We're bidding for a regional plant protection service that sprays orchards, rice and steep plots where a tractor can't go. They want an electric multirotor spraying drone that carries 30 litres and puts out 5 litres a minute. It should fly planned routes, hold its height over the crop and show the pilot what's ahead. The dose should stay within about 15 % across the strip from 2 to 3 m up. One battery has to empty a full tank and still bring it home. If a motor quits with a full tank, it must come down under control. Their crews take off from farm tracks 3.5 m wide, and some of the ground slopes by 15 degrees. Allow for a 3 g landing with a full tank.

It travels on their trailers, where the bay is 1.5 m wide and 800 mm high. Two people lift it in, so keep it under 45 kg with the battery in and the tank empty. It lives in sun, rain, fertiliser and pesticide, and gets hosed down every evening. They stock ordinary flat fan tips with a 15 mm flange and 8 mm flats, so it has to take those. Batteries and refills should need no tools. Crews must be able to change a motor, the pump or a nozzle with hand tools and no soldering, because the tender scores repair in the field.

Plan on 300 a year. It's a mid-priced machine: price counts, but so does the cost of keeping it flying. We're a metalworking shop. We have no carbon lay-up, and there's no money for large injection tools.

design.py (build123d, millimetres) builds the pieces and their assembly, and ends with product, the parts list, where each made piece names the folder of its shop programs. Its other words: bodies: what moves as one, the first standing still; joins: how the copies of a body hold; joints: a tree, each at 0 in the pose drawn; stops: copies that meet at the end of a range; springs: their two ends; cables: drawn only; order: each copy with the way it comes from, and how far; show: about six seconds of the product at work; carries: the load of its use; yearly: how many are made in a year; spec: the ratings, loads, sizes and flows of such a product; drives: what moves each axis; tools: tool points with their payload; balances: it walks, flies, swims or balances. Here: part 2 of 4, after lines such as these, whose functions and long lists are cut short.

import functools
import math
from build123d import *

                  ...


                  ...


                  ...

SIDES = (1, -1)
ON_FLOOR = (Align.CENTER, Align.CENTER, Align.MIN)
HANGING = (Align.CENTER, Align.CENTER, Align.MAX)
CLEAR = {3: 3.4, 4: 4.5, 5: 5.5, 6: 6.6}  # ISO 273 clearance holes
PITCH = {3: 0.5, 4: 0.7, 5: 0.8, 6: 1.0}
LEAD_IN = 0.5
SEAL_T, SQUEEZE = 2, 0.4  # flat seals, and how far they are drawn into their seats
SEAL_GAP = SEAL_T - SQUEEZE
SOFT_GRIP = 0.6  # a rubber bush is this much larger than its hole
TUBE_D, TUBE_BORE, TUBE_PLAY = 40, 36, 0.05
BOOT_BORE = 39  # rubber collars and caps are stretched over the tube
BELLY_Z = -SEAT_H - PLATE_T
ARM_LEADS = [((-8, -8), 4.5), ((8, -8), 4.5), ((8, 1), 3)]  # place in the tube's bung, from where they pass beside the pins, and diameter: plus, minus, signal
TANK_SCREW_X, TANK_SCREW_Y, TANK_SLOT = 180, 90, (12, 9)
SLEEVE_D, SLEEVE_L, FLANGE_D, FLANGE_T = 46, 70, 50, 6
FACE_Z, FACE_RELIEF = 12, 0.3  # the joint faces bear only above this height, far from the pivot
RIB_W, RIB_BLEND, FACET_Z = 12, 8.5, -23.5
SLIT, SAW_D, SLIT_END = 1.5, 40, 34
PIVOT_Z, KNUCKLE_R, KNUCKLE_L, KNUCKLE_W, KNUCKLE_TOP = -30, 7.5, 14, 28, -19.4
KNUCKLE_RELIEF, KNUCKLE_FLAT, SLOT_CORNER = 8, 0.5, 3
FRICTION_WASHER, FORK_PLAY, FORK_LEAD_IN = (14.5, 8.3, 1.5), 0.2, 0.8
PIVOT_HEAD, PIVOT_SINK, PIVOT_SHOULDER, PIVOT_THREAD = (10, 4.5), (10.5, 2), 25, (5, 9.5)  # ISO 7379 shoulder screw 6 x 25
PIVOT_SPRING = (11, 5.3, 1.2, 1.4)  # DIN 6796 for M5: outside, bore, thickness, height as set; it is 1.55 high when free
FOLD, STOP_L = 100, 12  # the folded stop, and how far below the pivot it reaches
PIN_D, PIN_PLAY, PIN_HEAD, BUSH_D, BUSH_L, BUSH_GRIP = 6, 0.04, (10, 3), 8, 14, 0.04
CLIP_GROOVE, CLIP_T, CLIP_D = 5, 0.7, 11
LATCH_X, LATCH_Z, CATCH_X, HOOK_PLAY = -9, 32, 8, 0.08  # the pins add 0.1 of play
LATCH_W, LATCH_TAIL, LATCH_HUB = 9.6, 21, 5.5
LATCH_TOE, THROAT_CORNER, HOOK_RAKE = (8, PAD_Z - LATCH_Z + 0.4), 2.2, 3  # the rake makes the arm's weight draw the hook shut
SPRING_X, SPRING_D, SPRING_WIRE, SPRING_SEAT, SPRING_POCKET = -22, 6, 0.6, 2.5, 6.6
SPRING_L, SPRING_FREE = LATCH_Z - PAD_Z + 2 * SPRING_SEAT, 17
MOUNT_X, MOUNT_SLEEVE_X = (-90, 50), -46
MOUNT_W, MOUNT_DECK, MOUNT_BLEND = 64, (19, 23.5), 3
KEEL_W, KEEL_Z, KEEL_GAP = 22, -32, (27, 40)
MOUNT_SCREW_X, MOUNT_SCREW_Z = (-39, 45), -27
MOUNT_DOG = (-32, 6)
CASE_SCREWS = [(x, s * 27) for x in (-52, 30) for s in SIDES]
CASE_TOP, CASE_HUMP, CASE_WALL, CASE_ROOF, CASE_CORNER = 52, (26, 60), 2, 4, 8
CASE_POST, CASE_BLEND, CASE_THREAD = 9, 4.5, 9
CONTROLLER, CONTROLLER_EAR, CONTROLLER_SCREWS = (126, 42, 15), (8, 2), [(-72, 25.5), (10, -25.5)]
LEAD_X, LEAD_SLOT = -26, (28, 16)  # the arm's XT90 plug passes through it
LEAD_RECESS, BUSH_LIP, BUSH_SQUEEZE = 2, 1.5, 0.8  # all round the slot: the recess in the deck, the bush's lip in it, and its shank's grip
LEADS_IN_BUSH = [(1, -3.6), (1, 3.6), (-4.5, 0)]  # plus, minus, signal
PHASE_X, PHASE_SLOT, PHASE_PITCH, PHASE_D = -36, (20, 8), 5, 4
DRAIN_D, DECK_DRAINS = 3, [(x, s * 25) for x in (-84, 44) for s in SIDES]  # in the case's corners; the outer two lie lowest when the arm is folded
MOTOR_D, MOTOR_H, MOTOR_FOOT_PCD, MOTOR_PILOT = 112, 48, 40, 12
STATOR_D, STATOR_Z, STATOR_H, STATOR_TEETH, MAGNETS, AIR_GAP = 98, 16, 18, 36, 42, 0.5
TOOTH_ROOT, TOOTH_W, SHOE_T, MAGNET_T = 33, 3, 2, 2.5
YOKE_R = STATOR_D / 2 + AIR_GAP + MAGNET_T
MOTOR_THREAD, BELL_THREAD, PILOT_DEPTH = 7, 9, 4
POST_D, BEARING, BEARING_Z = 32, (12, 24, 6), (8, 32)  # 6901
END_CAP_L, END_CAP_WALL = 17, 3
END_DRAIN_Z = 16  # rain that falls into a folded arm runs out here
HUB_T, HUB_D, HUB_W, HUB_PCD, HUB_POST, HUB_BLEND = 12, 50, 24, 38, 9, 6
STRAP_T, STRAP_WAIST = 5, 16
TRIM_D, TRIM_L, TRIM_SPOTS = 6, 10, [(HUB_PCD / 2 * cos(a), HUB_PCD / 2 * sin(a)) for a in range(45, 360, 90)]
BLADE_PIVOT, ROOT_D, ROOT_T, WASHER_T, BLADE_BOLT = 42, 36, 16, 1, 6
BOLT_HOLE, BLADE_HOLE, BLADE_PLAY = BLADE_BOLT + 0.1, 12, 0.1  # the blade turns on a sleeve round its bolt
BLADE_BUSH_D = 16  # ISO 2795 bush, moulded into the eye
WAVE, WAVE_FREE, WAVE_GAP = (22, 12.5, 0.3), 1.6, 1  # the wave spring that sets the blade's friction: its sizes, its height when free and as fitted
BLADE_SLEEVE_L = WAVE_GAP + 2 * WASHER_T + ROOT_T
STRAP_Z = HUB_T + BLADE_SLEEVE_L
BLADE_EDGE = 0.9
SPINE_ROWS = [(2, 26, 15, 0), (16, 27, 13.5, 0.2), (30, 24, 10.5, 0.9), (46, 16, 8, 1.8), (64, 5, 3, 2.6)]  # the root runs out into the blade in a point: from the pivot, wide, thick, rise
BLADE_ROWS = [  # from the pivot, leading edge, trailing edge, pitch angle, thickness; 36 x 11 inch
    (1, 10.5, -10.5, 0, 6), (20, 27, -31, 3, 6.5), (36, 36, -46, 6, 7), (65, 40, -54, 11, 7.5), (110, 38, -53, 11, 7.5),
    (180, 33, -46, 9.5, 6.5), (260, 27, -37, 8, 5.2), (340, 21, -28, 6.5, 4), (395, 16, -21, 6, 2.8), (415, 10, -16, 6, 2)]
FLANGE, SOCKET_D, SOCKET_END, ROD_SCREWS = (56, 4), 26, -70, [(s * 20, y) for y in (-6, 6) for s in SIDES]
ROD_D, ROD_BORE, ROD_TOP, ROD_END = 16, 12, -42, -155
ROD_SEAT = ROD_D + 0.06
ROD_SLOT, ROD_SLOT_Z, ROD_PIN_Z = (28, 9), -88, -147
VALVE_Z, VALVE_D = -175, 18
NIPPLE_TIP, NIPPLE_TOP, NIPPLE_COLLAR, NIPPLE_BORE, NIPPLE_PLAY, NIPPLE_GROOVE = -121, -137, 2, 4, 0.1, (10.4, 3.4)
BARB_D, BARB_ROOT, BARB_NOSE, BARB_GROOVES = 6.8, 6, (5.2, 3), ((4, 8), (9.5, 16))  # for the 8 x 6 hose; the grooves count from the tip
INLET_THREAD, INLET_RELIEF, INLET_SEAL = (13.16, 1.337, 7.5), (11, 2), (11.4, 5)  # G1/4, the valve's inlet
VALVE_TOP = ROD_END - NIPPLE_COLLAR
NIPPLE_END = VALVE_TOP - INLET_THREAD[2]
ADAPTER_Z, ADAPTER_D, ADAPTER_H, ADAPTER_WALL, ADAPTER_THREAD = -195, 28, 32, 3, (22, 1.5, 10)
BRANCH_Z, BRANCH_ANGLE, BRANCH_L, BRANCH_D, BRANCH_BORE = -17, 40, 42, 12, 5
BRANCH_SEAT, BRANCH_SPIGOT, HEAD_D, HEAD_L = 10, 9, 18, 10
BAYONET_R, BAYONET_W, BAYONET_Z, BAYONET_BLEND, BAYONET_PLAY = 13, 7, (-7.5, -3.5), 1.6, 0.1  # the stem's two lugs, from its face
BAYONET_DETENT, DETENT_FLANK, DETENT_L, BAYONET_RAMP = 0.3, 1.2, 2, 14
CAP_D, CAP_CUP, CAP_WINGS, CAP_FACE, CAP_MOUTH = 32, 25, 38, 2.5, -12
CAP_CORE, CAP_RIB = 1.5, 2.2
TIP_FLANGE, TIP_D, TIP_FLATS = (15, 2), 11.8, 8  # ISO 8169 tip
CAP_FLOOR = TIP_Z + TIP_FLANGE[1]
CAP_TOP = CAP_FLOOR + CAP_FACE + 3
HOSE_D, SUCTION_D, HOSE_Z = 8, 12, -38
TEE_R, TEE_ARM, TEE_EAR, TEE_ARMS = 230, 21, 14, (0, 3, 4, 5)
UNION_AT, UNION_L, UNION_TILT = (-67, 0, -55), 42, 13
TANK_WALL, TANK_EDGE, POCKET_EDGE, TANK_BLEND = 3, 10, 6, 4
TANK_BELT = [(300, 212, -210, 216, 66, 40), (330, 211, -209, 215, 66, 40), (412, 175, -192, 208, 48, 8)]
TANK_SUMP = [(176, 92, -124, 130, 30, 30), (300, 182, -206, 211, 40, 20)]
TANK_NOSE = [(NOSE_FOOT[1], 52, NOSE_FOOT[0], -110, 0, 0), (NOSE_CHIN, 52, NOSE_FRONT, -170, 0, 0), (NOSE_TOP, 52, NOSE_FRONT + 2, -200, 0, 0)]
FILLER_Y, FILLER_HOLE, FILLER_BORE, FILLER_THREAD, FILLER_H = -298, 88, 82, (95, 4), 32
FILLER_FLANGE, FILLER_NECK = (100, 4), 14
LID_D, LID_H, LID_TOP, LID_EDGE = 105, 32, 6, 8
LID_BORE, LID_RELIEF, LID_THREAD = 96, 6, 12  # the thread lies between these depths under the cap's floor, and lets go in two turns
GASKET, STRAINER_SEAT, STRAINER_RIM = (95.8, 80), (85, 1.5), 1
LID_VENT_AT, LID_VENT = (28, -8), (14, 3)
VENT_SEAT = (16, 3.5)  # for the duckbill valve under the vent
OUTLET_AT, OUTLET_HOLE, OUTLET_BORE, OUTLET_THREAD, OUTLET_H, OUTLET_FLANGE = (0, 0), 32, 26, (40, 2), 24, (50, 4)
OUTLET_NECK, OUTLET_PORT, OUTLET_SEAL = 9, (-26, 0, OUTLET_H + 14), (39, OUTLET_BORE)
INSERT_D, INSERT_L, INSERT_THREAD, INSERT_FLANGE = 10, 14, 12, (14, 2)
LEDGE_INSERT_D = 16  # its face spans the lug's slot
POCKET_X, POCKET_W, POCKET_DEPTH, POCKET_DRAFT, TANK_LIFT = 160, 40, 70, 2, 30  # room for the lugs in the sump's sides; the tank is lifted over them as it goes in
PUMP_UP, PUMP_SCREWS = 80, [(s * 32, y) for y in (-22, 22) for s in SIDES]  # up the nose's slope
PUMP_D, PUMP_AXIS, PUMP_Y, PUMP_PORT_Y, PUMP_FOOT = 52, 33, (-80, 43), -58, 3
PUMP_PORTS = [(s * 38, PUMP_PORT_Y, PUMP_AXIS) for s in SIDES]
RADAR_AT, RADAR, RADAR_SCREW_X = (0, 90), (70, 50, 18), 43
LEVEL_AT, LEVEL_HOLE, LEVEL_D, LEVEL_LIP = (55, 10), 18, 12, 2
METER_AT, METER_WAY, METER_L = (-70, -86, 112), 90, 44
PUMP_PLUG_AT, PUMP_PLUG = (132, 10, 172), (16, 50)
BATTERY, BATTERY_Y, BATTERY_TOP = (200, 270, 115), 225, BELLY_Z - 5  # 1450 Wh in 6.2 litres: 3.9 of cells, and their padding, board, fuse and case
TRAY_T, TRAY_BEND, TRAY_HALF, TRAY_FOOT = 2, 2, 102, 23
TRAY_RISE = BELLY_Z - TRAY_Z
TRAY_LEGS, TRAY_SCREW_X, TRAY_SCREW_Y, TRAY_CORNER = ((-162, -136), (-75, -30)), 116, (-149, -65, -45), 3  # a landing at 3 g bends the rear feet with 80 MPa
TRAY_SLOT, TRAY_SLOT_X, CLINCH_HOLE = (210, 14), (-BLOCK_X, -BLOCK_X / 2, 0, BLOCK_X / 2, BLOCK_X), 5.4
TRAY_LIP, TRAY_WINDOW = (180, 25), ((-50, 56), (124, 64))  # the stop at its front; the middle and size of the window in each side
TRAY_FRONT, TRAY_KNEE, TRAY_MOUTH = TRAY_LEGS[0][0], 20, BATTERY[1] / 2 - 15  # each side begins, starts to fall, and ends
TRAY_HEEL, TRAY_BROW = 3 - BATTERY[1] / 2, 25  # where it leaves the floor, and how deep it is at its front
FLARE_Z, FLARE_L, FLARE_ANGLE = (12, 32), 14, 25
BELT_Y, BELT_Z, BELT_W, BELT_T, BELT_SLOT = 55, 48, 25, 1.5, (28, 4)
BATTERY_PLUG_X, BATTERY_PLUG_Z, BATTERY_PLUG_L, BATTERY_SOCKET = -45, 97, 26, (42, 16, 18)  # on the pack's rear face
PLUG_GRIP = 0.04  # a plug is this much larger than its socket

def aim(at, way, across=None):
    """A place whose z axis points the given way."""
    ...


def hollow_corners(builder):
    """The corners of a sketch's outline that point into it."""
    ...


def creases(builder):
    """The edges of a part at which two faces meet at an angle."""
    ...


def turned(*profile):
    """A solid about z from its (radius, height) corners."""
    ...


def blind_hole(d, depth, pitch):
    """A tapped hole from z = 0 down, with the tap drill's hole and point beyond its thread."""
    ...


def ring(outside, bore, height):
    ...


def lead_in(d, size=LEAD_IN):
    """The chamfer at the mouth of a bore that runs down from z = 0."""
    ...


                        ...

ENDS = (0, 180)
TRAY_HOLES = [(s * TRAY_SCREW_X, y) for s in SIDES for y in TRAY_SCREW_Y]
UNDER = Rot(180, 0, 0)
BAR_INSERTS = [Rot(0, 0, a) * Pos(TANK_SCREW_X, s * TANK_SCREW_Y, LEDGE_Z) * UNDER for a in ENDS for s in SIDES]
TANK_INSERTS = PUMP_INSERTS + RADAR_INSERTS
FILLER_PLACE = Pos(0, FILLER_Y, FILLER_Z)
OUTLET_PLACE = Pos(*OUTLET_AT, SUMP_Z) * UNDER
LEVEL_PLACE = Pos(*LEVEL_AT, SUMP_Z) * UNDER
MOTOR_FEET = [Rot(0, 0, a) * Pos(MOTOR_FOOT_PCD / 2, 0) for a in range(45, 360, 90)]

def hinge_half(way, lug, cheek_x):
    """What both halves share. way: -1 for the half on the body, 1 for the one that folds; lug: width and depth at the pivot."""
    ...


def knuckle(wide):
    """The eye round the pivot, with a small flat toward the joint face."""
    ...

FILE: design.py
def make_folding_hinge():
    heel = [(KNUCKLE_RELIEF * sin(FOLD - 90) + along * cos(FOLD - 90), -KNUCKLE_RELIEF * cos(FOLD - 90) + along * sin(FOLD - 90)) for along in (3, 16)]
    with BuildPart() as half:
        add(hinge_half(1, (RIB_W, PIVOT_Z - KNUCKLE_R - 1), CATCH_X))
        with Locations((0, 0, FACE_Z)):
            Box(2 * FACE_RELIEF, 2 * FLANGE_D, FACE_Z - PIVOT_Z - KNUCKLE_R + KNUCKLE_FLAT, align=HANGING, mode=Mode.SUBTRACT)
        add(knuckle(RIB_W))
        with BuildSketch(Plane.XZ):  # the heel meets the fork's floor when the arm is folded
            with Locations((0, PIVOT_Z)):
                Polygon((0, -2 * KNUCKLE_R), (heel[1][0], -2 * KNUCKLE_R), *heel[::-1], (0, -KNUCKLE_R), align=None)
        extrude(amount=RIB_W, both=True, mode=Mode.SUBTRACT)
        with BuildSketch(Plane.YZ):  # room for the fork
            with Locations(*[(s * (RIB_W + KNUCKLE_W) / 2, KNUCKLE_TOP) for s in SIDES]):
                RectangleRounded(KNUCKLE_W, 4 * KNUCKLE_R, SLOT_CORNER, align=(Align.CENTER, Align.MAX))
        extrude(amount=KNUCKLE_RELIEF, mode=Mode.SUBTRACT)
        with Locations((0, 0, PIVOT_Z)):
            Cylinder(BUSH_D / 2, SLEEVE_D, rotation=(90, 0, 0), mode=Mode.SUBTRACT)
    return half.part


PIN_GROOVE_Z = -KNUCKLE_W - 0.1
PIN_TIP_Z = PIN_GROOVE_Z - CLIP_T - 2


def make_hinge_pin():
    head, high = PIN_HEAD
    r, groove, far = (PIN_D - PIN_PLAY) / 2, CLIP_GROOVE / 2, PIN_GROOVE_Z - CLIP_T - 0.05
    return turned((0, high), (head / 2 - 0.5, high), (head / 2, high - 0.5), (head / 2, 0), (r, 0), (r, PIN_GROOVE_Z), (groove, PIN_GROOVE_Z),
                  (groove, far), (r, far), (r, PIN_TIP_Z + 0.5), (r - 0.5, PIN_TIP_Z), (0, PIN_TIP_Z))


def make_friction_washer():
    return ring(*FRICTION_WASHER)


def make_pivot_screw():
    (head, high), (size, long), r = PIVOT_HEAD, PIVOT_THREAD, (PIN_D - PIN_PLAY) / 2
    blank = turned((0, high), (head / 2 - 0.5, high), (head / 2, high - 0.5), (head / 2, 0), (r, 0), (r, 0.3 - PIVOT_SHOULDER), (size / 2, -PIVOT_SHOULDER),
                   (size / 2, 0.5 - PIVOT_SHOULDER - long), (size / 2 - 0.5, -PIVOT_SHOULDER - long), (0, -PIVOT_SHOULDER - long))
    return with_key(blank, high, 3, 2.5)


def make_pivot_spring():
    outside, bore, thick, high = PIVOT_SPRING
    return turned((outside / 2, 0), (outside / 2, thick), (bore / 2, high), (bore / 2, high - thick))


def make_latch():
    """Its spring presses the hook onto the catch pin, and a thumb on its tail lifts it. With the arm folded its toe rests on the pad, so that its ramp meets the pin."""
    catch, throat, roof = CATCH_X - LATCH_X, PIN_D / 2 + HOOK_PLAY, PIN_D / 2
    with BuildPart() as latch:
        with BuildSketch(Plane.XZ) as side:
            Polygon((-LATCH_TAIL, 0), (-LATCH_HUB - 3, 0), (-4, -LATCH_HUB), LATCH_TOE, (catch - throat - 0.8, -3), (catch + throat + 1, -3), (catch + 11, 3.5),
                    (catch + 7, 9.5), (2, 10.5), (-LATCH_TAIL, 4.5), align=None)
            fillet([v for v in side.vertices() if v.Y > 4 or -LATCH_TAIL < v.X < 0], 3)
            with Locations((catch, 0)):
                Polygon((-throat - 0.2, roof), (-throat - 0.2, 0), (-throat - 1.5, -LATCH_HUB), (throat - LATCH_HUB * tan(HOOK_RAKE), -LATCH_HUB),
                        (throat + roof * tan(HOOK_RAKE), roof), align=None, mode=Mode.SUBTRACT)
            fillet([v for v in side.vertices() if abs(v.Y - roof) < 0.01], THROAT_CORNER)
            Circle(PIN_D / 2, mode=Mode.SUBTRACT)
        extrude(amount=LATCH_W / 2, both=True)
        with Locations((SPRING_X - LATCH_X, 0, SPRING_SEAT)):
            Cylinder(SPRING_POCKET / 2, SPRING_L, align=HANGING, mode=Mode.SUBTRACT)
    return latch.part


def make_latch_spring():
    return ring(SPRING_D, SPRING_D - 2 * SPRING_WIRE, SPRING_L)


# ---------------------------------------------------------------- motor pod

def mount_section(bore):
    """The extruded section: a sleeve between the deck and the keel."""
    with BuildSketch() as section:
        Circle(SLEEVE_D / 2)
        Rectangle(KEEL_W, -KEEL_Z, align=(Align.CENTER, Align.MAX))
        with Locations((0, MOUNT_DECK[0])):
            Rectangle(MOUNT_W, MOUNT_DECK[1] - MOUNT_DECK[0], align=(Align.CENTER, Align.MIN))
        fillet(hollow_corners(section), MOUNT_BLEND)
        Circle(bore / 2, mode=Mode.SUBTRACT)
    return section.sketch


def make_motor_mount():
    with BuildPart() as mount:
        with BuildSketch(Plane.YZ.offset(MOUNT_X[0])):
            add(mount_section(TUBE_D))
        extrude(amount=MOUNT_X[1] - MOUNT_X[0])
        with Locations((MOUNT_SLEEVE_X, 0, MOUNT_DECK[0])):  # only the deck runs on inward
            Box(MOUNT_W, MOUNT_W, MOUNT_W, align=(Align.MAX, Align.CENTER, Align.MAX), mode=Mode.SUBTRACT)
        with Locations((sum(KEEL_GAP) / 2, 0, FACET_Z)):
            Box(KEEL_GAP[1] - KEEL_GAP[0], MOUNT_W, KEEL_W, align=HANGING, mode=Mode.SUBTRACT)
        Box(3 * MOUNT_W, SLIT, MOUNT_W, align=HANGING, mode=Mode.SUBTRACT)
        for x in MOUNT_SCREW_X:
            with Locations(aim((x, 0, MOUNT_SCREW_Z), (0, -1, 0))):
                Cylinder(4 / 2, MOUNT_W, mode=Mode.SUBTRACT)
                Cylinder(CLEAR[4] / 2, MOUNT_W, align=ON_FLOOR, mode=Mode.SUBTRACT)
        with Locations(*CASE_SCREWS):
            Cylinder(CLEAR[4] / 2, MOUNT_W, mode=Mode.SUBTRACT)
        with Locations(*DECK_DRAINS):
            Cylinder(DRAIN_D / 2, MOUNT_W, align=ON_FLOOR, mode=Mode.SUBTRACT)
        with Locations(*CONTROLLER_SCREWS):  # tapped M3
            Cylinder(3 / 2, MOUNT_W, mode=Mode.SUBTRACT)
        with BuildSketch():
            with Locations((LEAD_X, 0)):
                SlotOverall(*LEAD_SLOT)
        extrude(amount=MOUNT_W, mode=Mode.SUBTRACT)
        with BuildSketch(Plane.XY.offset(MOUNT_DECK[1])):
            with Locations((LEAD_X, 0)):
                SlotOverall(*(size + 2 * LEAD_RECESS for size in LEAD_SLOT))
        extrude(amount=-SEAL_GAP, mode=Mode.SUBTRACT)
        with Locations(*ROD_SCREWS, MOUNT_DOG):  # tapped M4
            Cylinder(4 / 2, MOUNT_W, align=HANGING, mode=Mode.SUBTRACT)
    return mount.part


def make_controller_case():
    """Carries the motor and covers its controller. Its rim and the motor's foot are bedded in flange sealant; what still gets in leaves by the deck's drains."""
    long, middle, floor = MOUNT_X[1] - MOUNT_X[0], sum(MOUNT_X) / 2, MOUNT_DECK[1]
    with BuildPart() as case:
        with BuildSketch(Plane.XY.offset(floor)):
            with Locations((middle, 0)):
                RectangleRounded(long, MOUNT_W, CASE_CORNER)
        extrude(amount=CASE_HUMP[1] - floor)
        with Locations((MOUNT_X[0] + CASE_HUMP[0], 0, CASE_TOP)):
            Box(long, MOUNT_W, MOUNT_W, align=(Align.MIN, Align.CENTER, Align.MIN), mode=Mode.SUBTRACT)
        with BuildSketch(Plane.XY.offset(floor)):
            with Locations((middle, 0)):
                RectangleRounded(long - 2 * CASE_WALL, MOUNT_W - 2 * CASE_WALL, CASE_CORNER - CASE_WALL)
            with Locations(*[(x, y + math.copysign(CASE_POST / 2, y)) for x, y in CASE_SCREWS]):
                SlotCenterToCenter(CASE_POST, CASE_POST, rotation=90, mode=Mode.SUBTRACT)
            offset(amount=-CASE_BLEND)
            offset(amount=CASE_BLEND)
        extrude(amount=CASE_TOP - CASE_ROOF - floor, mode=Mode.SUBTRACT)
        with BuildSketch(Plane.XY.offset(floor)):  # the capacitors stand in the hump
            with Locations((MOUNT_X[0] + CASE_HUMP[0] / 2, 0)):
                RectangleRounded(CASE_HUMP[0] - 2 * CASE_WALL, MOUNT_W - 2 * CASE_WALL, CASE_CORNER - CASE_WALL)
        extrude(amount=CASE_HUMP[1] - CASE_WALL - floor, mode=Mode.SUBTRACT)
        with BuildSketch(Plane.XY.offset(CASE_TOP)):
            Circle(MOTOR_PILOT / 2)
            with Locations(*MOTOR_FEET):
                Circle(CLEAR[4] / 2)
            with Locations((PHASE_X, 0)):
                SlotOverall(*PHASE_SLOT, rotation=90)
        extrude(amount=-CASE_ROOF, mode=Mode.SUBTRACT)
        with Locations((0, 0, CASE_TOP)):
            add(lead_in(MOTOR_PILOT), mode=Mode.SUBTRACT)
        with Locations(*[Pos(x, y, floor) * UNDER for x, y in CASE_SCREWS]):
            add(blind_hole(4, CASE_THREAD, PITCH[4]), mode=Mode.SUBTRACT)
    return case.part


def make_lead_bush():
    """Shuts the slot in the case's roof, and grips each phase lead."""
    with BuildPart() as bush:
        for more, amount in ((SOFT_GRIP, CASE_ROOF), (4, -1.5)):
            with BuildSketch():
                SlotOverall(*(size + more for size in PHASE_SLOT), rotation=90)
            extrude(amount=amount)
        with GridLocations(0, PHASE_PITCH, 1, 3):
            Cylinder(PHASE_D / 2, 2 * CASE_ROOF, mode=Mode.SUBTRACT)
    return bush.part


def make_tube_bush():
    """Shuts the slot through the deck and the tube's wall, so that water in the tube stays out of the case. The controller presses its lip into the deck's recess."""
    with BuildPart() as bush:
        for more, amount in ((BUSH_SQUEEZE, MOUNT_DECK[1] - SEAL_GAP - TUBE_BORE / 2 + 1.5), (BUSH_LIP, -SEAL_T)):
            with BuildSketch():
                SlotOverall(*(size + 2 * more for size in LEAD_SLOT))
                for at, (_, d) in zip(LEADS_IN_BUSH, ARM_LEADS):
                    with Locations(at):
                        Circle(d / 2, mode=Mode.SUBTRACT)
            extrude(amount=amount)
    return bush.part


def make_speed_controller():
    with BuildPart() as unit:
        with Locations((sum(MOUNT_X) / 2, 0)):
            Box(*CONTROLLER, align=ON_FLOOR)
        fillet(unit.edges().filter_by(Axis.Z), 3)
        with Locations(*[(MOUNT_X[0] + CASE_HUMP[0] / 2 + 1, y, CONTROLLER[2]) for y in (-13, 0, 13)]):
            Cylinder(6, 17, align=ON_FLOOR)
        wide, thick = CONTROLLER_EAR
        with BuildSketch():
            with Locations(*[(x, y - math.copysign(wide / 2, y)) for x, y in CONTROLLER_SCREWS]):
                SlotCenterToCenter(wide, wide, rotation=90)
            with Locations(*CONTROLLER_SCREWS):
                Circle(CLEAR[3] / 2, mode=Mode.SUBTRACT)
        extrude(amount=thick)
    return unit.part


def make_motor_base():
    r, seat = MOTOR_D / 2, BEARING[1] / 2
    with BuildPart() as base:
        add(turned((0, -2), (MOTOR_PILOT / 2 - 0.05, -2), (MOTOR_PILOT / 2 - 0.05, 0), (r - 3, 0), (r, 3), (r, 13), (r - 1.5, 13), (r - 1.5, 4), (r - 4, 2), (26, 2), (26, 9),
                   (POST_D / 2 + 3, 9), (POST_D / 2 + 3, STATOR_Z), (POST_D / 2, STATOR_Z), (POST_D / 2, BEARING_Z[1] + BEARING[2]), (seat, BEARING_Z[1] + BEARING[2]),
                   (seat, BEARING_Z[1]), (seat - 1.5, BEARING_Z[1]), (seat - 1.5, BEARING_Z[0] + BEARING[2]), (seat, BEARING_Z[0] + BEARING[2]), (seat, 3), (0, 3)))
        with Locations(*MOTOR_FEET):
            Cylinder(4 / 2, MOTOR_THREAD, align=ON_FLOOR, mode=Mode.SUBTRACT)
        with BuildSketch():  # air and drain slots, and the way for the phase leads
            for a in (60, 90, 120, 240, 270, 300):
                with Locations(Rot(0, 0, a) * Pos(44, 0)):
                    SlotOverall(16, 8, rotation=90)
            with Locations((PHASE_X, 0)):
                SlotOverall(*PHASE_SLOT, rotation=90)
        extrude(amount=3, mode=Mode.SUBTRACT)
    return base.part


def make_motor_stator():
    with BuildPart() as stator:
        with BuildSketch():
            Circle(TOOTH_ROOT)
            Circle(TOOTH_ROOT - 4, mode=Mode.SUBTRACT)
            Circle(POST_D / 2 + 3)
            for a in range(0, 180, 60):
                Rectangle(2 * TOOTH_ROOT - 4, 4, rotation=a)
            Circle(POST_D / 2, mode=Mode.SUBTRACT)
            with PolarLocations(TOOTH_ROOT - 1, STATOR_TEETH):
                Rectangle(STATOR_D / 2 - TOOTH_ROOT, TOOTH_W, align=(Align.MIN, Align.CENTER))
            with PolarLocations(STATOR_D / 2 - 0.1, STATOR_TEETH):
                Rectangle(SHOE_T, 6, align=(Align.MAX, Align.CENTER))
        extrude(amount=STATOR_H)
    return stator.part


def make_motor_winding():
    """The coils fill the slots and meet in a ring of end turns at each face."""
    inner, outer = TOOTH_ROOT + 0.5, STATOR_D / 2 - SHOE_T - 0.5
    with BuildPart() as winding:
        with Locations((0, 0, -4)):
            add(ring(2 * outer, 2 * inner, STATOR_H + 8))
        with PolarLocations(inner - 1, STATOR_TEETH):
            Box(outer - inner + 2, TOOTH_W, STATOR_H, align=(Align.MIN, Align.CENTER, Align.MIN), mode=Mode.SUBTRACT)
    return winding.part


def make_motor_magnets():
    with BuildPart() as magnets:
        add(ring(2 * YOKE_R + 3, 2 * YOKE_R, STATOR_H))  # steel flux ring
        with PolarLocations(YOKE_R - MAGNET_T, MAGNETS):
            Box(MAGNET_T + 0.5, 6, STATOR_H, align=(Align.MIN, Align.CENTER, Align.MIN))
    return magnets.part


def make_motor_bell():
    r, shaft, top, seat = MOTOR_D / 2, BEARING[0] / 2, MOTOR_H, YOKE_R + 1.5
    with BuildPart() as bell:
        add(turned((0, BEARING_Z[0] - 2), (shaft + 1.5, BEARING_Z[0] - 2), (shaft + 1.5, BEARING_Z[0]), (shaft, BEARING_Z[0]), (shaft, BEARING_Z[1] + BEARING[2]),
                   (shaft + 1.5, BEARING_Z[1] + BEARING[2]), (shaft + 1.5, top - 9), (25, top - 9), (27, top - 2), (r - 8, top - 2), (seat, top - 6), (seat, 14), (r, 14),
                   (r, 33), (r - 0.8, 33.8), (r, 34.6), (r, top - 5), (r - 7, top), (MOTOR_PILOT / 2 - 0.05, top), (MOTOR_PILOT / 2 - 0.05, top + 3), (0, top + 3)))
        with BuildSketch(Plane.XY.offset(top)):
            with PolarLocations(38, 10):  # cooling slots
                SlotOverall(16, 6, rotation=35)
        extrude(amount=-3, mode=Mode.SUBTRACT)
        with Locations((0, 0, top)), PolarLocations(HUB_PCD / 2, 4):
            Cylinder(5 / 2, BELL_THREAD, align=HANGING, mode=Mode.SUBTRACT)
    return bell.part


def make_bearing_outer(): return ring(BEARING[1], 16, BEARING[2])
def make_bearing_inner(): return ring(15.8, BEARING[0], BEARING[2])


def end_cap_inside():
    with BuildPart() as inside:
        Cylinder(BOOT_BORE / 2, END_CAP_L - END_CAP_WALL, rotation=(0, 90, 0), align=ON_FLOOR)
        with Locations(*[(0, 0, s * END_DRAIN_Z) for s in SIDES]):
            Cylinder(DRAIN_D / 2, END_CAP_L, rotation=(0, 90, 0), align=ON_FLOOR)
    return inside.part


def make_end_cap():
    """A rubber cap on the tube's end, with two drains and a tab to pull it by."""
    with BuildPart() as cap:
        with BuildSketch(Plane.YZ):
            Circle(TUBE_D / 2 + END_CAP_WALL)
        extrude(amount=END_CAP_L)
        fillet(cap.edges().group_by(Axis.X)[-1], 4)
        with BuildSketch(Plane.YZ):
            with Locations((0, -TUBE_D / 2 - 3)):
                RectangleRounded(16, 16, 4)
        extrude(amount=6)
        add(end_cap_inside(), mode=Mode.SUBTRACT)
    return cap.part


# ---------------------------------------------------------------- propeller

def make_hub():
    with BuildPart() as hub:
        with BuildSketch() as base:
            SlotCenterToCenter(2 * BLADE_PIVOT, HUB_W)
            Circle(HUB_D / 2)
            fillet(hollow_corners(base), HUB_BLEND)
        extrude(amount=HUB_T)
        with GridLocations(HUB_PCD / 2, 0, 3, 1):
            Cylinder(HUB_POST / 2, STRAP_Z, align=ON_FLOOR)
        with PolarLocations(HUB_PCD / 2, 4):
            Cylinder(CLEAR[5] / 2, STRAP_Z, align=ON_FLOOR, mode=Mode.SUBTRACT)
        with GridLocations(2 * BLADE_PIVOT, 0, 2, 1):  # tapped M6
            Cylinder(BLADE_BOLT / 2, HUB_T, align=ON_FLOOR, mode=Mode.SUBTRACT)
        with Locations(*TRIM_SPOTS):  # tapped M6
            Cylinder(TRIM_D / 2, HUB_T, align=ON_FLOOR, mode=Mode.SUBTRACT)
        Cylinder(MOTOR_PILOT / 2, PILOT_DEPTH, align=ON_FLOOR, mode=Mode.SUBTRACT)
        with Locations(UNDER):
            add(lead_in(MOTOR_PILOT), mode=Mode.SUBTRACT)
    return hub.part


def make_hub_strap():
    with BuildPart() as strap:
        with BuildSketch() as outline:
            Rectangle(2 * BLADE_PIVOT, STRAP_WAIST)
            with GridLocations(2 * BLADE_PIVOT, 0, 2, 1):
                Circle(HUB_W / 2)
            fillet(hollow_corners(outline), 2 * HUB_BLEND)
            with GridLocations(HUB_PCD, 0, 2, 1):
                Circle(CLEAR[5] / 2, mode=Mode.SUBTRACT)
            with GridLocations(2 * BLADE_PIVOT, 0, 2, 1):
                Circle(BOLT_HOLE / 2, mode=Mode.SUBTRACT)
        extrude(amount=STRAP_T)
    return strap.part


def aerofoil(lead, trail, angle, thick):
    """A section on its chord line: full above, flatter below, with a land at each edge."""
    share = 0.5 + 0.4 * min(angle / 6, 1)
    steps = ((0, 0), (0.04, 0.45), (0.14, 0.83), (0.33, 1), (0.6, 0.83), (0.82, 0.46), (1, 0))
    with BuildSketch() as section:
        with BuildLine():
            faces = [[(y := lead + (trail - lead) * at, y * tan(angle) + side * (BLADE_EDGE / 2 + (thick - BLADE_EDGE) * part * full)) for at, full in steps]
                     for side, part in ((1, share), (-1, 1 - share))]
            for points in faces:
                Spline(*points)
            Line(faces[0][0], faces[1][0])
            Line(faces[0][-1], faces[1][-1])
        make_face()
    return section.sketch


@functools.cache
def make_ccw_blade():
    """Carbon-filled nylon. At its top speed of 4400 rpm it pulls 6.8 kN, 21 MPa across the eye. Flutter sets in at 6200 rpm, or at 5200 when it is warm and wet."""
    r, lean = ROOT_D / 2, ROOT_T / 2 * tan(1)
    with BuildPart() as blade:
        for x, *shape in BLADE_ROWS:
            with BuildSketch(Plane.YZ.offset(x)):
                add(aerofoil(*shape))
        loft()
        for x, wide, thick, rise in SPINE_ROWS:
            with BuildSketch(Plane.YZ.offset(x)):
                with Locations((0, rise)):
                    Ellipse(wide / 2, thick / 2)
        loft()
        add(turned((0, -ROOT_T / 2), (r - lean, -ROOT_T / 2), (r, 0), (r - lean, ROOT_T / 2), (0, ROOT_T / 2)))
        Cylinder(BLADE_BUSH_D / 2, ROOT_T, mode=Mode.SUBTRACT)
    return blade.part


def make_cw_blade():
    with BuildPart() as blade:
        add(mirror(make_ccw_blade(), Plane.XZ, mode=Mode.PRIVATE))
    return blade.part


def make_blade_bush():
    with BuildPart() as bush:
        Cylinder(BLADE_BUSH_D / 2, ROOT_T)
        Cylinder(BLADE_HOLE / 2, ROOT_T, mode=Mode.SUBTRACT)
    return bush.part


def make_wave_washer():
    """Three waves, as fitted: flat at their crests and troughs."""
    outside, bore, thick = WAVE
    with BuildPart() as washer:
        add(ring(outside, bore, WAVE_GAP))
        for z, start in ((thick, 0), (0, 60)):
            with Locations((0, 0, z)), PolarLocations(0, 3, start):
                Box(outside, bore / 2.5, WAVE_GAP - thick, align=(Align.MIN, Align.CENTER, Align.MIN), mode=Mode.SUBTRACT)
    return washer.part


def make_blade_washer():
    return ring(HUB_W, BLADE_HOLE + 0.2, WASHER_T)


def make_blade_sleeve():
    """The bolt clamps it between hub and strap, so that no plastic lies in the clamp."""
    r, bore = (BLADE_HOLE - BLADE_PLAY) / 2, BOLT_HOLE / 2
    return turned((bore, 0), (r, 0), (r, BLADE_SLEEVE_L - LEAD_IN), (r - LEAD_IN, BLADE_SLEEVE_L), (bore, BLADE_SLEEVE_L))


# ---------------------------------------------------------------- drop rod and nozzles

def make_rod_socket():
    r, seat, under = SOCKET_D / 2, ROD_SEAT / 2, KEEL_Z - FLANGE[1]
    with BuildPart() as socket:
        add(turned((0, KEEL_Z), (FLANGE[0] / 2, KEEL_Z), (FLANGE[0] / 2, under + 1), (FLANGE[0] / 2 - 1, under), (r + 3, under), (r, under - 5), (r, SOCKET_END + 1),
                   (r - 1, SOCKET_END), (seat + 0.5, SOCKET_END), (seat, SOCKET_END + 0.5), (seat, ROD_TOP), (0, ROD_TOP)))
        with Locations(*ROD_SCREWS):
            Cylinder(CLEAR[4] / 2, -under, align=HANGING, mode=Mode.SUBTRACT)
    return socket.part


def make_drop_rod():
    with BuildPart() as rod:
        with Locations((0, 0, ROD_END)):
            add(ring(ROD_D, ROD_BORE, ROD_TOP - ROD_END))
        with BuildSketch(Plane.YZ):  # the hose runs in here, and down to the valve
            with Locations((0, ROD_SLOT_Z)):
                SlotOverall(*ROD_SLOT, rotation=90)
        extrude(amount=-ROD_D, mode=Mode.SUBTRACT)
        with Locations((0, 0, ROD_PIN_Z)):  # tapped M3
            Cylinder(3 / 2, 2 * ROD_D, rotation=(0, 90, 0), mode=Mode.SUBTRACT)
    return rod.part

def make_rod_nipple():
    """Hangs the valve in the rod. The hose is drawn down through the rod and pushed over the barbs before the nipple goes in; two set screws bear in its groove."""
    (size, _, _), (relief, run_out), (groove, wide) = INLET_THREAD, INLET_RELIEF, NIPPLE_GROOVE
    r, bore, crest = (ROD_BORE - NIPPLE_PLAY) / 2, NIPPLE_BORE / 2, BARB_D / 2
    with BuildPart() as nipple:
        add(turned((bore, NIPPLE_TIP), (BARB_NOSE[0] / 2, NIPPLE_TIP), (crest, NIPPLE_TIP - BARB_NOSE[1]), (crest, NIPPLE_TOP), (r - LEAD_IN, NIPPLE_TOP), (r, NIPPLE_TOP - LEAD_IN),
                   (r, ROD_END), (VALVE_D / 2, ROD_END), (VALVE_D / 2, VALVE_TOP), (size / 2, VALVE_TOP), (size / 2, NIPPLE_END + 1), (size / 2 - 1, NIPPLE_END), (bore, NIPPLE_END)))
        for d, z, long in (*[(BARB_ROOT, NIPPLE_TIP - far, far - near) for near, far in BARB_GROOVES], (groove, ROD_PIN_Z - wide / 2, wide), (relief, VALVE_TOP - run_out, run_out)):
            with Locations((0, 0, z)):
                add(ring(2 * VALVE_D, d, long), mode=Mode.SUBTRACT)
    return nipple.part


def make_drip_valve():
    """The body of the anti-drip valve. Liquid comes down into the ring round the seat, lifts the diaphragm, and leaves through the seat."""
    r, thread, seat, floor = VALVE_D / 2, ADAPTER_THREAD[0] / 2, ADAPTER_Z + SEAL_GAP, NIPPLE_END - SEAL_GAP
    with BuildPart() as valve:
        add(turned((0, VALVE_TOP), (r, VALVE_TOP), (r, seat + 5), (14, seat + 2), (14, seat),
                   (thread, seat), (thread, ADAPTER_Z - ADAPTER_THREAD[2]), (0, ADAPTER_Z - ADAPTER_THREAD[2])))
        with Locations(aim((0, 0, VALVE_Z), (-1, 0, 0))):
            add(turned((0, 0), (8, 0), (13, 9), (13, 14), (16, 14), (16, 30), (14, 32), (9, 32), (9, 44), (7, 46), (0, 46)))
            with Locations((0, 0, 22)), PolarLocations(16, 12):  # grip on the spring cap
                Cylinder(1.5, 14)
            add(turned((0, -2), (2, -2), (2, 18), (4, 18), (4, 12), (9, 12), (9, 19), (0, 19)), mode=Mode.SUBTRACT)
        with Locations((-6, 0, VALVE_Z + 6)):
            Cylinder(1.5, 14, rotation=(0, 90, 0), mode=Mode.SUBTRACT)
        add(turned((0, VALVE_TOP), (INLET_THREAD[0] / 2, VALVE_TOP), (INLET_THREAD[0] / 2, floor), (1.8, floor), (1.8, VALVE_Z + 4), (0, VALVE_Z + 4)), mode=Mode.SUBTRACT)
        with Locations((0, 0, VALVE_Z)):
            Cylinder(1.8, VALVE_Z - ADAPTER_Z + ADAPTER_THREAD[2], align=HANGING, mode=Mode.SUBTRACT)
    return valve.part


def roofed(blank, seat):
    """Cuts a cup's bottom to two facets, square to the branches."""
    with BuildPart() as cup:
        add(blank)
        for s in SIDES:
            split(bisect_by=Plane(branch_place(s)).offset(seat), keep=Keep.BOTTOM)
    return cup.part


def adapter_outside():
    r = ADAPTER_D / 2
    return roofed(turned((0, 0), (r, 0), (r - ADAPTER_H * tan(1), -ADAPTER_H), (0, -ADAPTER_H)), BRANCH_SEAT)


def adapter_inside():
    """The cup as moulded: it has the tap drill's size where the thread ends."""
    size, pitch, deep = ADAPTER_THREAD
    core, draft = (size - pitch) / 2, tan(0.8)
    return roofed(turned((0, 0), (core + deep * draft, 0), (core - (ADAPTER_H - deep) * draft, -ADAPTER_H), (0, -ADAPTER_H)), BRANCH_SEAT - ADAPTER_WALL)


def make_twin_adapter():
    with BuildPart() as adapter:
        add(adapter_outside())
        add(adapter_inside(), mode=Mode.SUBTRACT)
        Cylinder(ADAPTER_THREAD[0] / 2, ADAPTER_THREAD[2], align=HANGING, mode=Mode.SUBTRACT)
        with Locations(*[branch_place(s) * Pos(0, 0, BRANCH_SEAT) for s in SIDES]):
            Cylinder(BRANCH_SPIGOT / 2, ADAPTER_WALL, align=HANGING, mode=Mode.SUBTRACT)
    return adapter.part


def make_nozzle_stem():  # a piece of its own, welded into the adapter
    r, spigot, bore, foot = BRANCH_D / 2, BRANCH_SPIGOT / 2 - 0.05, BRANCH_BORE / 2, BRANCH_SEAT - ADAPTER_WALL
    head, under = HEAD_D / 2, BRANCH_L - HEAD_L
    with BuildPart() as stem:
        add(turned((bore, foot), (spigot - LEAD_IN, foot), (spigot, foot + LEAD_IN), (spigot, BRANCH_SEAT), (r, BRANCH_SEAT), (r, under - 2), (head, under),
                   (head, BRANCH_L - LEAD_IN), (head - LEAD_IN, BRANCH_L), (bore, BRANCH_L)))
        with BuildSketch(Plane.XY.offset(BRANCH_L + BAYONET_Z[0])) as lugs:
            Circle(BAYONET_R)
            Rectangle(2 * BAYONET_R, BAYONET_W, mode=Mode.INTERSECT)
            Circle(head)
            fillet([v for v in lugs.vertices() if abs(v.X) < head and abs(v.Y) > 1], BAYONET_BLEND)
            Circle(bore, mode=Mode.SUBTRACT)
        extrude(amount=BAYONET_Z[1] - BAYONET_Z[0])
    return stem.part


def cap_outside():
    r, cup, top = CAP_D / 2, CAP_CUP / 2, CAP_FLOOR + CAP_FACE
    with BuildPart() as outside:
        add(turned((0, CAP_MOUTH), (r + 0.2, CAP_MOUTH), (r, -0.5), (cup + 0.1, -0.5), (cup, top - 1.5), (cup - 1.5, top), (8.5, top), (8.3, CAP_TOP), (0, CAP_TOP)))
        for a in (0, 60, 120):
            with BuildSketch(Plane.XY.offset(CAP_MOUTH)):
                SlotOverall(CAP_WINGS - 2 * (a != 0), 3, rotation=a)
            extrude(amount=-CAP_MOUTH - 1, taper=1)
    return outside.part


def cap_inside():
    """The room for the stem's head, the grooves by which its lugs come in, and the slot that takes the tip by its flats."""
    head, skirt, roof, draft = HEAD_D / 2 + 0.2, HEAD_D / 2 + 1.3, BAYONET_Z[1] + 0.5, tan(1)
    with BuildPart() as inside:
        add(turned((0, CAP_MOUTH), (skirt + (roof - CAP_MOUTH) * draft, CAP_MOUTH), (skirt, roof), (head + (CAP_FLOOR - roof) * draft, roof), (head, CAP_FLOOR), (0, CAP_FLOOR)))
        for d, size, start, end in ((2 * BAYONET_R + 0.9, (BAYONET_W + 0.9, CAP_D), CAP_MOUTH, roof), (TIP_D + 0.4, (CAP_D, TIP_FLATS + 0.4), CAP_FLOOR, CAP_TOP)):
            with BuildSketch(Plane.XY.offset(start)):
                Circle(d / 2)
                Rectangle(*size, mode=Mode.INTERSECT)
            extrude(amount=end - start, taper=1)
        with BuildSketch(Plane.XY.offset(CAP_MOUTH)):  # cored out under the ramps
            Circle(BAYONET_R + 0.6)
        extrude(amount=CAP_CORE, taper=1)
        with BuildSketch(Plane.XY.offset(CAP_MOUTH)):  # and between the ribs that stop the lugs
            for a in ENDS:
                with Locations(Rot(0, 0, a) * Pos(BAYONET_W / 2 + CAP_RIB, BAYONET_W / 2 + CAP_RIB)):
                    Rectangle(BAYONET_R, BAYONET_R, align=Align.MIN)
            Circle(BAYONET_R + 0.45, mode=Mode.INTERSECT)
        extrude(amount=roof - CAP_MOUTH, taper=1)
    return inside.part


def cap_windows():
    """Each lug runs up a ramp in its window, over a detent, and into a seat against the window's end."""
    seat, side, far, draft = BAYONET_Z[0], BAYONET_W / 2 + BAYONET_PLAY, BAYONET_R + 1, tan(1)
    crest, low = seat + BAYONET_DETENT, seat - 3
    with BuildPart() as window:
        with BuildSketch(Plane.YZ):
            Polygon((side, seat), (side + (CAP_TOP - seat) * draft, CAP_TOP), (-far, CAP_TOP), (-far, crest - (far - side - DETENT_L) * tan(BAYONET_RAMP)),
                    (-side - DETENT_L, crest), (-side - DETENT_FLANK, crest), (-side, seat), align=None)
        extrude(amount=far)
        inner = HEAD_D / 2 + 0.1
        add(turned((inner + (CAP_FLOOR - low) * draft, low), (BAYONET_R + 0.2, low), (BAYONET_R + 0.2 + (CAP_TOP - low) * draft, CAP_TOP),
                   (inner + (CAP_FLOOR - CAP_TOP) * draft, CAP_TOP)), mode=Mode.INTERSECT)
        split(bisect_by=Plane((side, 0, seat), z_dir=(1, 0, draft)), keep=Keep.TOP)
    return [window.part, window.part.rotate(Axis.Z, 180)]


def make_nozzle_cap():
    """A quarter-turn bayonet cap, which sets the tip's fan in line with the stem's lugs."""
    with BuildPart() as cap:
        add(cap_outside())
        add([cap_inside(), *cap_windows()], mode=Mode.SUBTRACT)
    return cap.part


def make_nozzle_tip():
    """Its fan, 80 degrees wide at 3 bar, lies along x. At that width the two fans of a head meet plumb under it, and their outer edges leave 10 degrees below the level; at 1.5 bar they are narrower."""
    r = TIP_D / 2
    with BuildPart() as tip:
        add(turned((3, 0), (TIP_FLANGE[0] / 2, 0), (TIP_FLANGE[0] / 2, TIP_FLANGE[1]), (r, TIP_FLANGE[1]), (r, 8), (r - 1.5, 9.5), (0.4, 9.5), (0.4, 7), (3, 5)))
        with Locations((0, 0, TIP_FLANGE[1])), GridLocations(0, TIP_FLATS + r, 1, 2):
            Box(TIP_D, r, TIP_D, align=ON_FLOOR, mode=Mode.SUBTRACT)
        with BuildSketch(Plane.YZ):
            Polygon((0, 7.5), (0.8, 9.5), (-0.8, 9.5), align=None)
        extrude(amount=r, both=True, mode=Mode.SUBTRACT)
    return tip.part


def push_in_port(length):
    """One leg of a push-in fitting, along z, with its release collar."""
    return turned((0, 0), (5.5, 0), (5.5, length - 15), (7, length - 13), (7, length - 4), (5, length - 4), (5, length - 2), (6.5, length - 2), (6.5, length), (0, length))


def tee_fitting(ear):
    ports = [aim((0, 0, 0), way) for way in ((1, 0, 0), (0, 1, 0), (0, -1, 0))]
    with BuildPart() as tee:
        with Locations(*ports):
            add(push_in_port(TEE_ARM))
        Box(12, 12, 12)
        if ear:
            with BuildSketch(Plane.XY.offset(-2)):
                with Locations((-TEE_EAR / 2 - 2, 0)):
                    SlotCenterToCenter(TEE_EAR - 4, 8)
            extrude(amount=5)
            with Locations((-TEE_EAR, 0)):
                Cylinder(4, BELLY_Z - HOSE_Z, align=ON_FLOOR)
                Cylinder(CLEAR[3] / 2, 2 * TEE_ARM, mode=Mode.SUBTRACT)
        Cylinder(HOSE_D / 2, 2 * TEE_ARM, rotation=(90, 0, 0), mode=Mode.SUBTRACT)
        with Locations(ports[0]):
            Cylinder(HOSE_D / 2 - 0.01, TEE_ARM, align=ON_FLOOR, mode=Mode.SUBTRACT)
    return tee.part


def make_hose_tee(): return tee_fitting(ear=True)
def make_feed_tee(): return tee_fitting(ear=False)


def make_hose_union():
    with BuildPart() as union:
        with Locations(*[aim((0, 0, 0), (s, 0, 0)) for s in SIDES]):
            add(push_in_port(UNION_L / 2))
        Cylinder(HOSE_D / 2, UNION_L, rotation=(0, 90, 0), mode=Mode.SUBTRACT)
    return union.part


# ---------------------------------------------------------------- tank

def faceted(rows, radius):
    """A convex block through rows of corners, its edges rounded to radius."""
    corners = {(s * x, y, z) for z, w, front, back, cut, back_cut in rows for s in SIDES
               for x, y in ((w - cut, front), (w, front + cut), (w, back - back_cut), (w - back_cut, back))}
    with BuildPart() as block:
        ConvexPolyhedron(sorted(corners))
        offset(amount=radius)
    return block.part


def sump_form(wall):
    """The sump, with a pocket in its side for each lug."""
    with BuildPart() as sump:
        add(faceted(TANK_SUMP, TANK_EDGE - wall))
        with BuildSketch(Plane.XY.offset(TANK_SUMP[1][0] + TANK_EDGE)):
            with GridLocations(2 * (POCKET_X + POCKET_W), 2 * TANK_SCREW_Y, 2, 2):
                RectangleRounded(2 * (POCKET_W + wall), POCKET_W + 2 * wall, POCKET_EDGE + wall)
        extrude(amount=-POCKET_DEPTH, taper=-POCKET_DRAFT, mode=Mode.SUBTRACT)
        fillet(creases(sump), POCKET_EDGE - wall)
    return sump.part


@functools.cache
def tank_form(wall):
    """The solid that the tank's outside bounds, or its inside."""
    with BuildPart() as form:
        add(faceted(TANK_BELT, TANK_EDGE - wall))
        for block in (sump_form(wall), faceted(TANK_NOSE, TANK_EDGE - wall)):
            add(block)
            fillet(creases(form), TANK_BLEND + wall)
        with BuildPart(mode=Mode.PRIVATE) as boss:  # the wall closes over each ledge insert, so that no screw lies in the wet
            Cylinder(LEDGE_INSERT_D / 2 + wall, INSERT_L + wall, align=HANGING)
            fillet(boss.edges().group_by(Axis.Z)[0], wall + 1)
            if wall:
                Cone(LEDGE_INSERT_D / 2 + wall, LEDGE_INSERT_D / 2 + 2.5 * wall, 1.5 * wall, align=HANGING)
        with Locations(*BAR_INSERTS):
            add(boss.part, mode=Mode.SUBTRACT)
    return form.part


def make_tank():
    with BuildPart() as tank:
        add(tank_form(0))
        add(tank_form(TANK_WALL), mode=Mode.SUBTRACT)
        for places, d in (([FILLER_PLACE], FILLER_HOLE), ([OUTLET_PLACE], OUTLET_HOLE), ([LEVEL_PLACE], LEVEL_HOLE), (TANK_INSERTS, INSERT_D)):
            with Locations(*places):
                Cylinder(d / 2, 4 * TANK_WALL, mode=Mode.SUBTRACT)
    return tank.part


def neck_profile(hole, bore, flange, thread, high, relief, seat=None):
    """A neck that is spin-welded into the tank's wall: spigot, flange, relief, thread, and a seat (diameter, depth) in its mouth."""
    r, root = thread[0] / 2, thread[0] / 2 - 0.75 * thread[1]
    mouth = [(seat[0] / 2, high), (seat[0] / 2, high - seat[1]), (bore / 2, high - seat[1])] if seat else [(bore / 2, high)]
    return [(bore / 2, -TANK_WALL), (hole / 2 - 0.1, -TANK_WALL), (hole / 2 - 0.1, 0), (flange[0] / 2, 0), (flange[0] / 2, flange[1]), (root, flange[1]), (root, relief),
            (r, relief), (r, high - 1.5), (r - 1.5, high), *mouth]


FILLER_PROFILE = neck_profile(FILLER_HOLE, FILLER_BORE, FILLER_FLANGE, FILLER_THREAD, FILLER_H, FILLER_NECK, STRAINER_SEAT)
OUTLET_PROFILE = neck_profile(OUTLET_HOLE, OUTLET_BORE, OUTLET_FLANGE, OUTLET_THREAD, OUTLET_H, OUTLET_NECK)


def make_filler_neck(): return turned(*FILLER_PROFILE)
def make_outlet_neck(): return turned(*OUTLET_PROFILE)


def make_filler_cap():
    r, bore, mouth = FILLER_THREAD[0] / 2, LID_BORE / 2, LID_TOP - LID_H
    with BuildPart() as cap:
        with BuildSketch(Plane.XZ) as section:
            Polygon((0, 0), (bore, 0), (bore, -LID_RELIEF), (r, -LID_RELIEF), (r, -LID_THREAD), (bore, -LID_THREAD), (bore, mouth), (LID_D / 2, mouth), (LID_D / 2, LID_TOP), (0, LID_TOP), align=None)
            fillet(section.vertices().group_by(Axis.X)[-1].sort_by(Axis.Y)[-1], LID_EDGE)
        revolve(axis=Axis.Z)
        with Locations(LID_VENT_AT):
            Cylinder(VENT_SEAT[0] / 2, VENT_SEAT[1], align=ON_FLOOR, mode=Mode.SUBTRACT)
        with BuildSketch():  # the vent
            with Locations(LID_VENT_AT):
                SlotOverall(*LID_VENT)
        extrude(amount=LID_TOP, mode=Mode.SUBTRACT)
    return cap.part


def make_cap_gasket():
    """Lies on the cap's floor, caught behind its thread. Only the neck's lip meets it."""
    return ring(*GASKET, SEAL_T)


def make_vent_valve():
    """A duckbill: it lets air in as the tank empties, and liquid presses it shut."""
    r, high = (VENT_SEAT[0] + SOFT_GRIP) / 2, VENT_SEAT[1]
    with BuildPart() as valve:
        add(turned((0, high), (r, high), (r, 0), (5, 0), (5, -10), (0, -10)))
        with BuildSketch(Plane.YZ):
            Polygon((0.8, -10), (5, -2), (5, high), (r, high), (r, -10), align=None)
            Rectangle(4 * r, 2 * high, align=(Align.CENTER, Align.MIN), mode=Mode.SUBTRACT)
            mirror(about=Plane.YZ)
        extrude(amount=r, both=True, mode=Mode.SUBTRACT)
        add(turned((0, high), (3.5, high), (3.5, -2), (0, -8.5)), mode=Mode.SUBTRACT)
    return valve.part


def make_strainer():
    r, rim = FILLER_BORE / 2 - 0.3, STRAINER_SEAT[0] / 2 - 0.3
    with BuildPart() as basket:
        add(turned((r - 1, STRAINER_RIM), (rim, STRAINER_RIM), (rim, 0), (r, 0), (r - 8, -60), (0, -60), (0, -59), (r - 9, -59)))
        with Locations((0, 0, -60)), GridLocations(12, 12, 4, 4):  # the mesh
            Box(8, 8, 4, mode=Mode.SUBTRACT)
    return basket.part


def make_outlet_filter():
    """A screw cap with a mesh thimble above it and a push-in elbow below."""
    r, top = OUTLET_THREAD[0] / 2, OUTLET_H + SEAL_GAP
    with BuildPart() as cap:
        add(turned((r, OUTLET_NECK + 2), (r + 4, OUTLET_NECK + 2), (r + 4, top + 4), (10, top + 4), (10, top + 23), (0, top + 23), (0, top + 19), (5, top + 19), (5, top), (10, top),
                   (10, -14), (0, -14), (0, -15), (11, -15), (11, top), (r, top)))
        with Locations(aim(OUTLET_PORT, (1, 0, 0))):
            Cylinder(9, 19, align=ON_FLOOR)
            Cylinder(SUCTION_D / 2, 23, align=ON_FLOOR, mode=Mode.SUBTRACT)
        for a in (0, 90):  # the mesh
            with Locations((0, 0, -6)):
                Box(24, 6, 12, rotation=(0, 0, a), mode=Mode.SUBTRACT)
    return cap.part


def make_tank_insert():
    flange, thick = INSERT_FLANGE
    return turned((5 / 2, thick), (flange / 2, thick), (flange / 2, 0), (INSERT_D / 2, 0), (INSERT_D / 2, thick - INSERT_L), (0, thick - INSERT_L),
                  (0, thick - INSERT_THREAD), (5 / 2, thick - INSERT_THREAD))


def make_ledge_insert():
    with BuildPart() as insert:
        Cylinder(LEDGE_INSERT_D / 2, INSERT_L, align=HANGING)
        fillet(insert.edges().group_by(Axis.Z)[0], 1)
        Cylinder(5 / 2, INSERT_THREAD, align=HANGING, mode=Mode.SUBTRACT)
    return insert.part


def make_pump():
    head, end = PUMP_Y
    with BuildPart() as pump:
        with BuildSketch():
            Rectangle(PUMP_D - 8, 58)
            for y in (-22, 22):
                with Locations((0, y)):
                    SlotOverall(76, 14)
            with Locations(*PUMP_SCREWS):
                Circle(CLEAR[5] / 2, mode=Mode.SUBTRACT)
        extrude(amount=PUMP_FOOT)
        Box(24, 50, 10, align=ON_FLOOR)
        with Locations(aim((0, 0, PUMP_AXIS), (0, 1, 0), (1, 0, 0))):
            add(turned((0, head + 40), (PUMP_D / 2, head + 40), (PUMP_D / 2, end - 3), (PUMP_D / 2 - 3, end), (8, end), (8, end + 2), (0, end + 2)))
        with BuildSketch(Plane(aim((0, head, PUMP_AXIS), (0, 1, 0), (1, 0, 0)))):
            RegularPolygon(30, 6)
        extrude(amount=40)
        with Locations((0, PUMP_PORT_Y, PUMP_AXIS)):
            Cylinder(9, 2 * PUMP_PORTS[0][0], rotation=(0, 90, 0))
            for turn, hose in ((90, HOSE_D), (-90, SUCTION_D)):  # valves and diaphragm left undrawn
                Cylinder(hose / 2, PUMP_PORTS[0][0], rotation=(0, turn, 0), align=ON_FLOOR, mode=Mode.SUBTRACT)
        with Locations(aim((0, 0, PUMP_AXIS), (0, 1, 0))):
            add(turned((0, -48), (13, -48), (13, -32), (4.05, -32), (4.05, -22), (15.5, -22), (15.5, 22), (4.05, 22), (4.05, end + 2), (0, end + 2)), mode=Mode.SUBTRACT)
    return pump.part


def make_pump_rotor():
    with BuildPart() as rotor:
        add(turned((0, -40), (4, -40), (4, -21.9), (15, -21.9), (15, 21.9), (4, 21.9), (4, PUMP_Y[1]), (0, PUMP_Y[1])))
        with Locations((1.5, 0, -40)):  # the eccentric that strokes the diaphragm
            Cylinder(10, 12)
    return rotor.part


def make_pump_plug():
    """A mated pair with its coupling ring."""
    r, end = PUMP_PLUG[0] / 2, PUMP_PLUG[1] / 2
    return turned((0, -end), (r - 2, -end), (r - 1, -6), (r, -6), (r, 6), (r - 1, 6), (r - 2, end), (0, end))


def make_flow_meter():
    with BuildPart() as meter:
        Cylinder(9, METER_L, rotation=(0, 90, 0))
        Cylinder(11, 20)
        Cylinder(SUCTION_D / 2, METER_L, rotation=(0, 90, 0), mode=Mode.SUBTRACT)
    return meter.part


def make_level_switch():
    r, barb = LEVEL_D / 2, -TANK_WALL - 2 * LEVEL_LIP
    return turned((0, 12), (7, 12), (7, 4), (10, 4), (10, 0), (r, 0), (r, barb), (r + 0.6, barb), (r - 0.5, barb - 4), (0, barb - 10))


def make_level_grommet():
    """The switch's shank squeezes it against the hole in the tank."""
    bore, seat, lip = (LEVEL_D - SOFT_GRIP) / 2, (LEVEL_HOLE + SOFT_GRIP) / 2, -TANK_WALL - LEVEL_LIP
    return turned((bore, LEVEL_LIP), (bore, lip), (seat - 1, lip), (seat + 0.6, -TANK_WALL), (seat, -TANK_WALL), (seat, 0), (seat + 3, 0), (seat + 3, LEVEL_LIP))


def make_radar():
    with BuildPart() as radar:
        with BuildSketch():
            RectangleRounded(*RADAR[:2], 8)
        extrude(amount=RADAR[2])
        chamfer(radar.edges().group_by(Axis.Z)[-1], 3)
        with BuildSketch():
            SlotCenterToCenter(2 * RADAR_SCREW_X, 16)
            with GridLocations(2 * RADAR_SCREW_X, 0, 2, 1):
                Circle(CLEAR[5] / 2, mode=Mode.SUBTRACT)
        extrude(amount=PUMP_FOOT)
    return radar.part


# ---------------------------------------------------------------- battery, board and modules

def tray_side():
    """A side of the tray between its bends, in y and z."""
    low, high = TRAY_BEND, TRAY_RISE - TRAY_T - TRAY_BEND
    with BuildSketch() as side:
        Polygon((TRAY_HEEL, low), (TRAY_MOUTH, low), (TRAY_MOUTH, FLARE_Z[1]), (TRAY_KNEE, high), (TRAY_FRONT, high), (TRAY_FRONT, high - TRAY_BROW), align=None)
        with Locations(TRAY_WINDOW[0]):
            RectangleRounded(*TRAY_WINDOW[1], 12, mode=Mode.SUBTRACT)
        with Locations((BELT_Y, BELT_Z)):
            SlotOverall(*BELT_SLOT, rotation=90, mode=Mode.SUBTRACT)
    return side.sketch


def bent_edge(angle, straight):
    """The section of a bend in the tray's sheet, and of the leg beyond it. It leaves along x and turns toward y; its inside starts at the origin."""
    r, t = TRAY_BEND, TRAY_T
    on = lambda radius, a, further=0: (radius * sin(a) + further * cos(a), r - radius * cos(a) + further * sin(a))
    with BuildSketch() as section:
        with BuildLine():
            for radius in (r, r + t):
                ThreePointArc(on(radius, 0), on(radius, angle / 2), on(radius, angle))
            Line(on(r, 0), on(r + t, 0))
            Polyline(on(r, angle), *([on(r, angle, straight), on(r + t, angle, straight)] if straight else []), on(r + t, angle))
        make_face()
    return section.sketch


def make_battery_tray():
    """A channel under the belly. The pack slides in between the flared ends of its sides, up to the lip."""
    t, r, half, end = TRAY_T, TRAY_BEND, TRAY_HALF, BATTERY[1] / 2
    with BuildPart() as tray:
        with BuildSketch(Plane.XY.offset(-t)) as floor:
            with Locations((0, r - end)):
                Rectangle(half - r, 2 * end - r, align=Align.MIN)
            fillet(floor.vertices().group_by(Axis.Y)[-1].sort_by(Axis.X)[-1], TRAY_CORNER)
        extrude(amount=t)
        with BuildSketch(Plane.YZ.offset(half)):
            add(tray_side())
        extrude(amount=t)
        for origin, leaves, along, angle, straight, long in (
                ((half - r, TRAY_MOUTH, 0), (1, 0, 0), (0, -1, 0), 90, 0, TRAY_MOUTH - TRAY_HEEL),
                ((0, r - end, 0), (0, -1, 0), (-1, 0, 0), 90, TRAY_LIP[1] - r, -TRAY_LIP[0] / 2),
                ((half + t, TRAY_MOUTH, FLARE_Z[1]), (0, 1, 0), (0, 0, -1), FLARE_ANGLE, FLARE_L, FLARE_Z[1] - FLARE_Z[0]),
                *[((half + t, front, TRAY_RISE - t - r), (0, 0, 1), (0, 1, 0), 90, TRAY_FOOT - t - r, back - front) for front, back in TRAY_LEGS]):
            with BuildSketch(Plane(origin, leaves, along)):
                add(bent_edge(angle, straight))
            extrude(amount=long, dir=along)
        mirror(about=Plane.YZ)
        with BuildSketch():
            with Locations(*[(x, 0) for x in TRAY_SLOT_X]):
                SlotOverall(*TRAY_SLOT, rotation=90)
        extrude(amount=-t, mode=Mode.SUBTRACT)
        with Locations(*[(x, y, TRAY_RISE) for x, y in TRAY_HOLES]):
            Cylinder(CLINCH_HOLE / 2, t, align=HANGING, mode=Mode.SUBTRACT)
    return tray.part


def make_battery():
    with BuildPart() as battery:
        Box(*BATTERY, align=ON_FLOOR)
        fillet(battery.edges(), 4)
        with Locations((0, BATTERY[1] / 2, 0)):  # its socket, switch and grip all face the operator
            with Locations((BATTERY_PLUG_X, 0, BATTERY_PLUG_Z)):
                Box(BATTERY_SOCKET[0], 2 * BATTERY_SOCKET[2], BATTERY_SOCKET[1], mode=Mode.SUBTRACT)
            with Locations((-BATTERY_PLUG_X, 0, BATTERY_PLUG_Z)):
                Cylinder(6, 3, rotation=(90, 0, 0))
            with Locations((0, 0, 21)):
                Box(80, 30, 22, mode=Mode.SUBTRACT)
    return battery.part


def make_battery_plug():
    wide, high, deep = BATTERY_SOCKET
    with BuildPart() as plug:
        Box(wide + PLUG_GRIP, high + PLUG_GRIP, deep - 1, align=HANGING)
        with BuildSketch():
            SlotOverall(wide + 8, high + 6)
        extrude(amount=BATTERY_PLUG_L)
    return plug.part
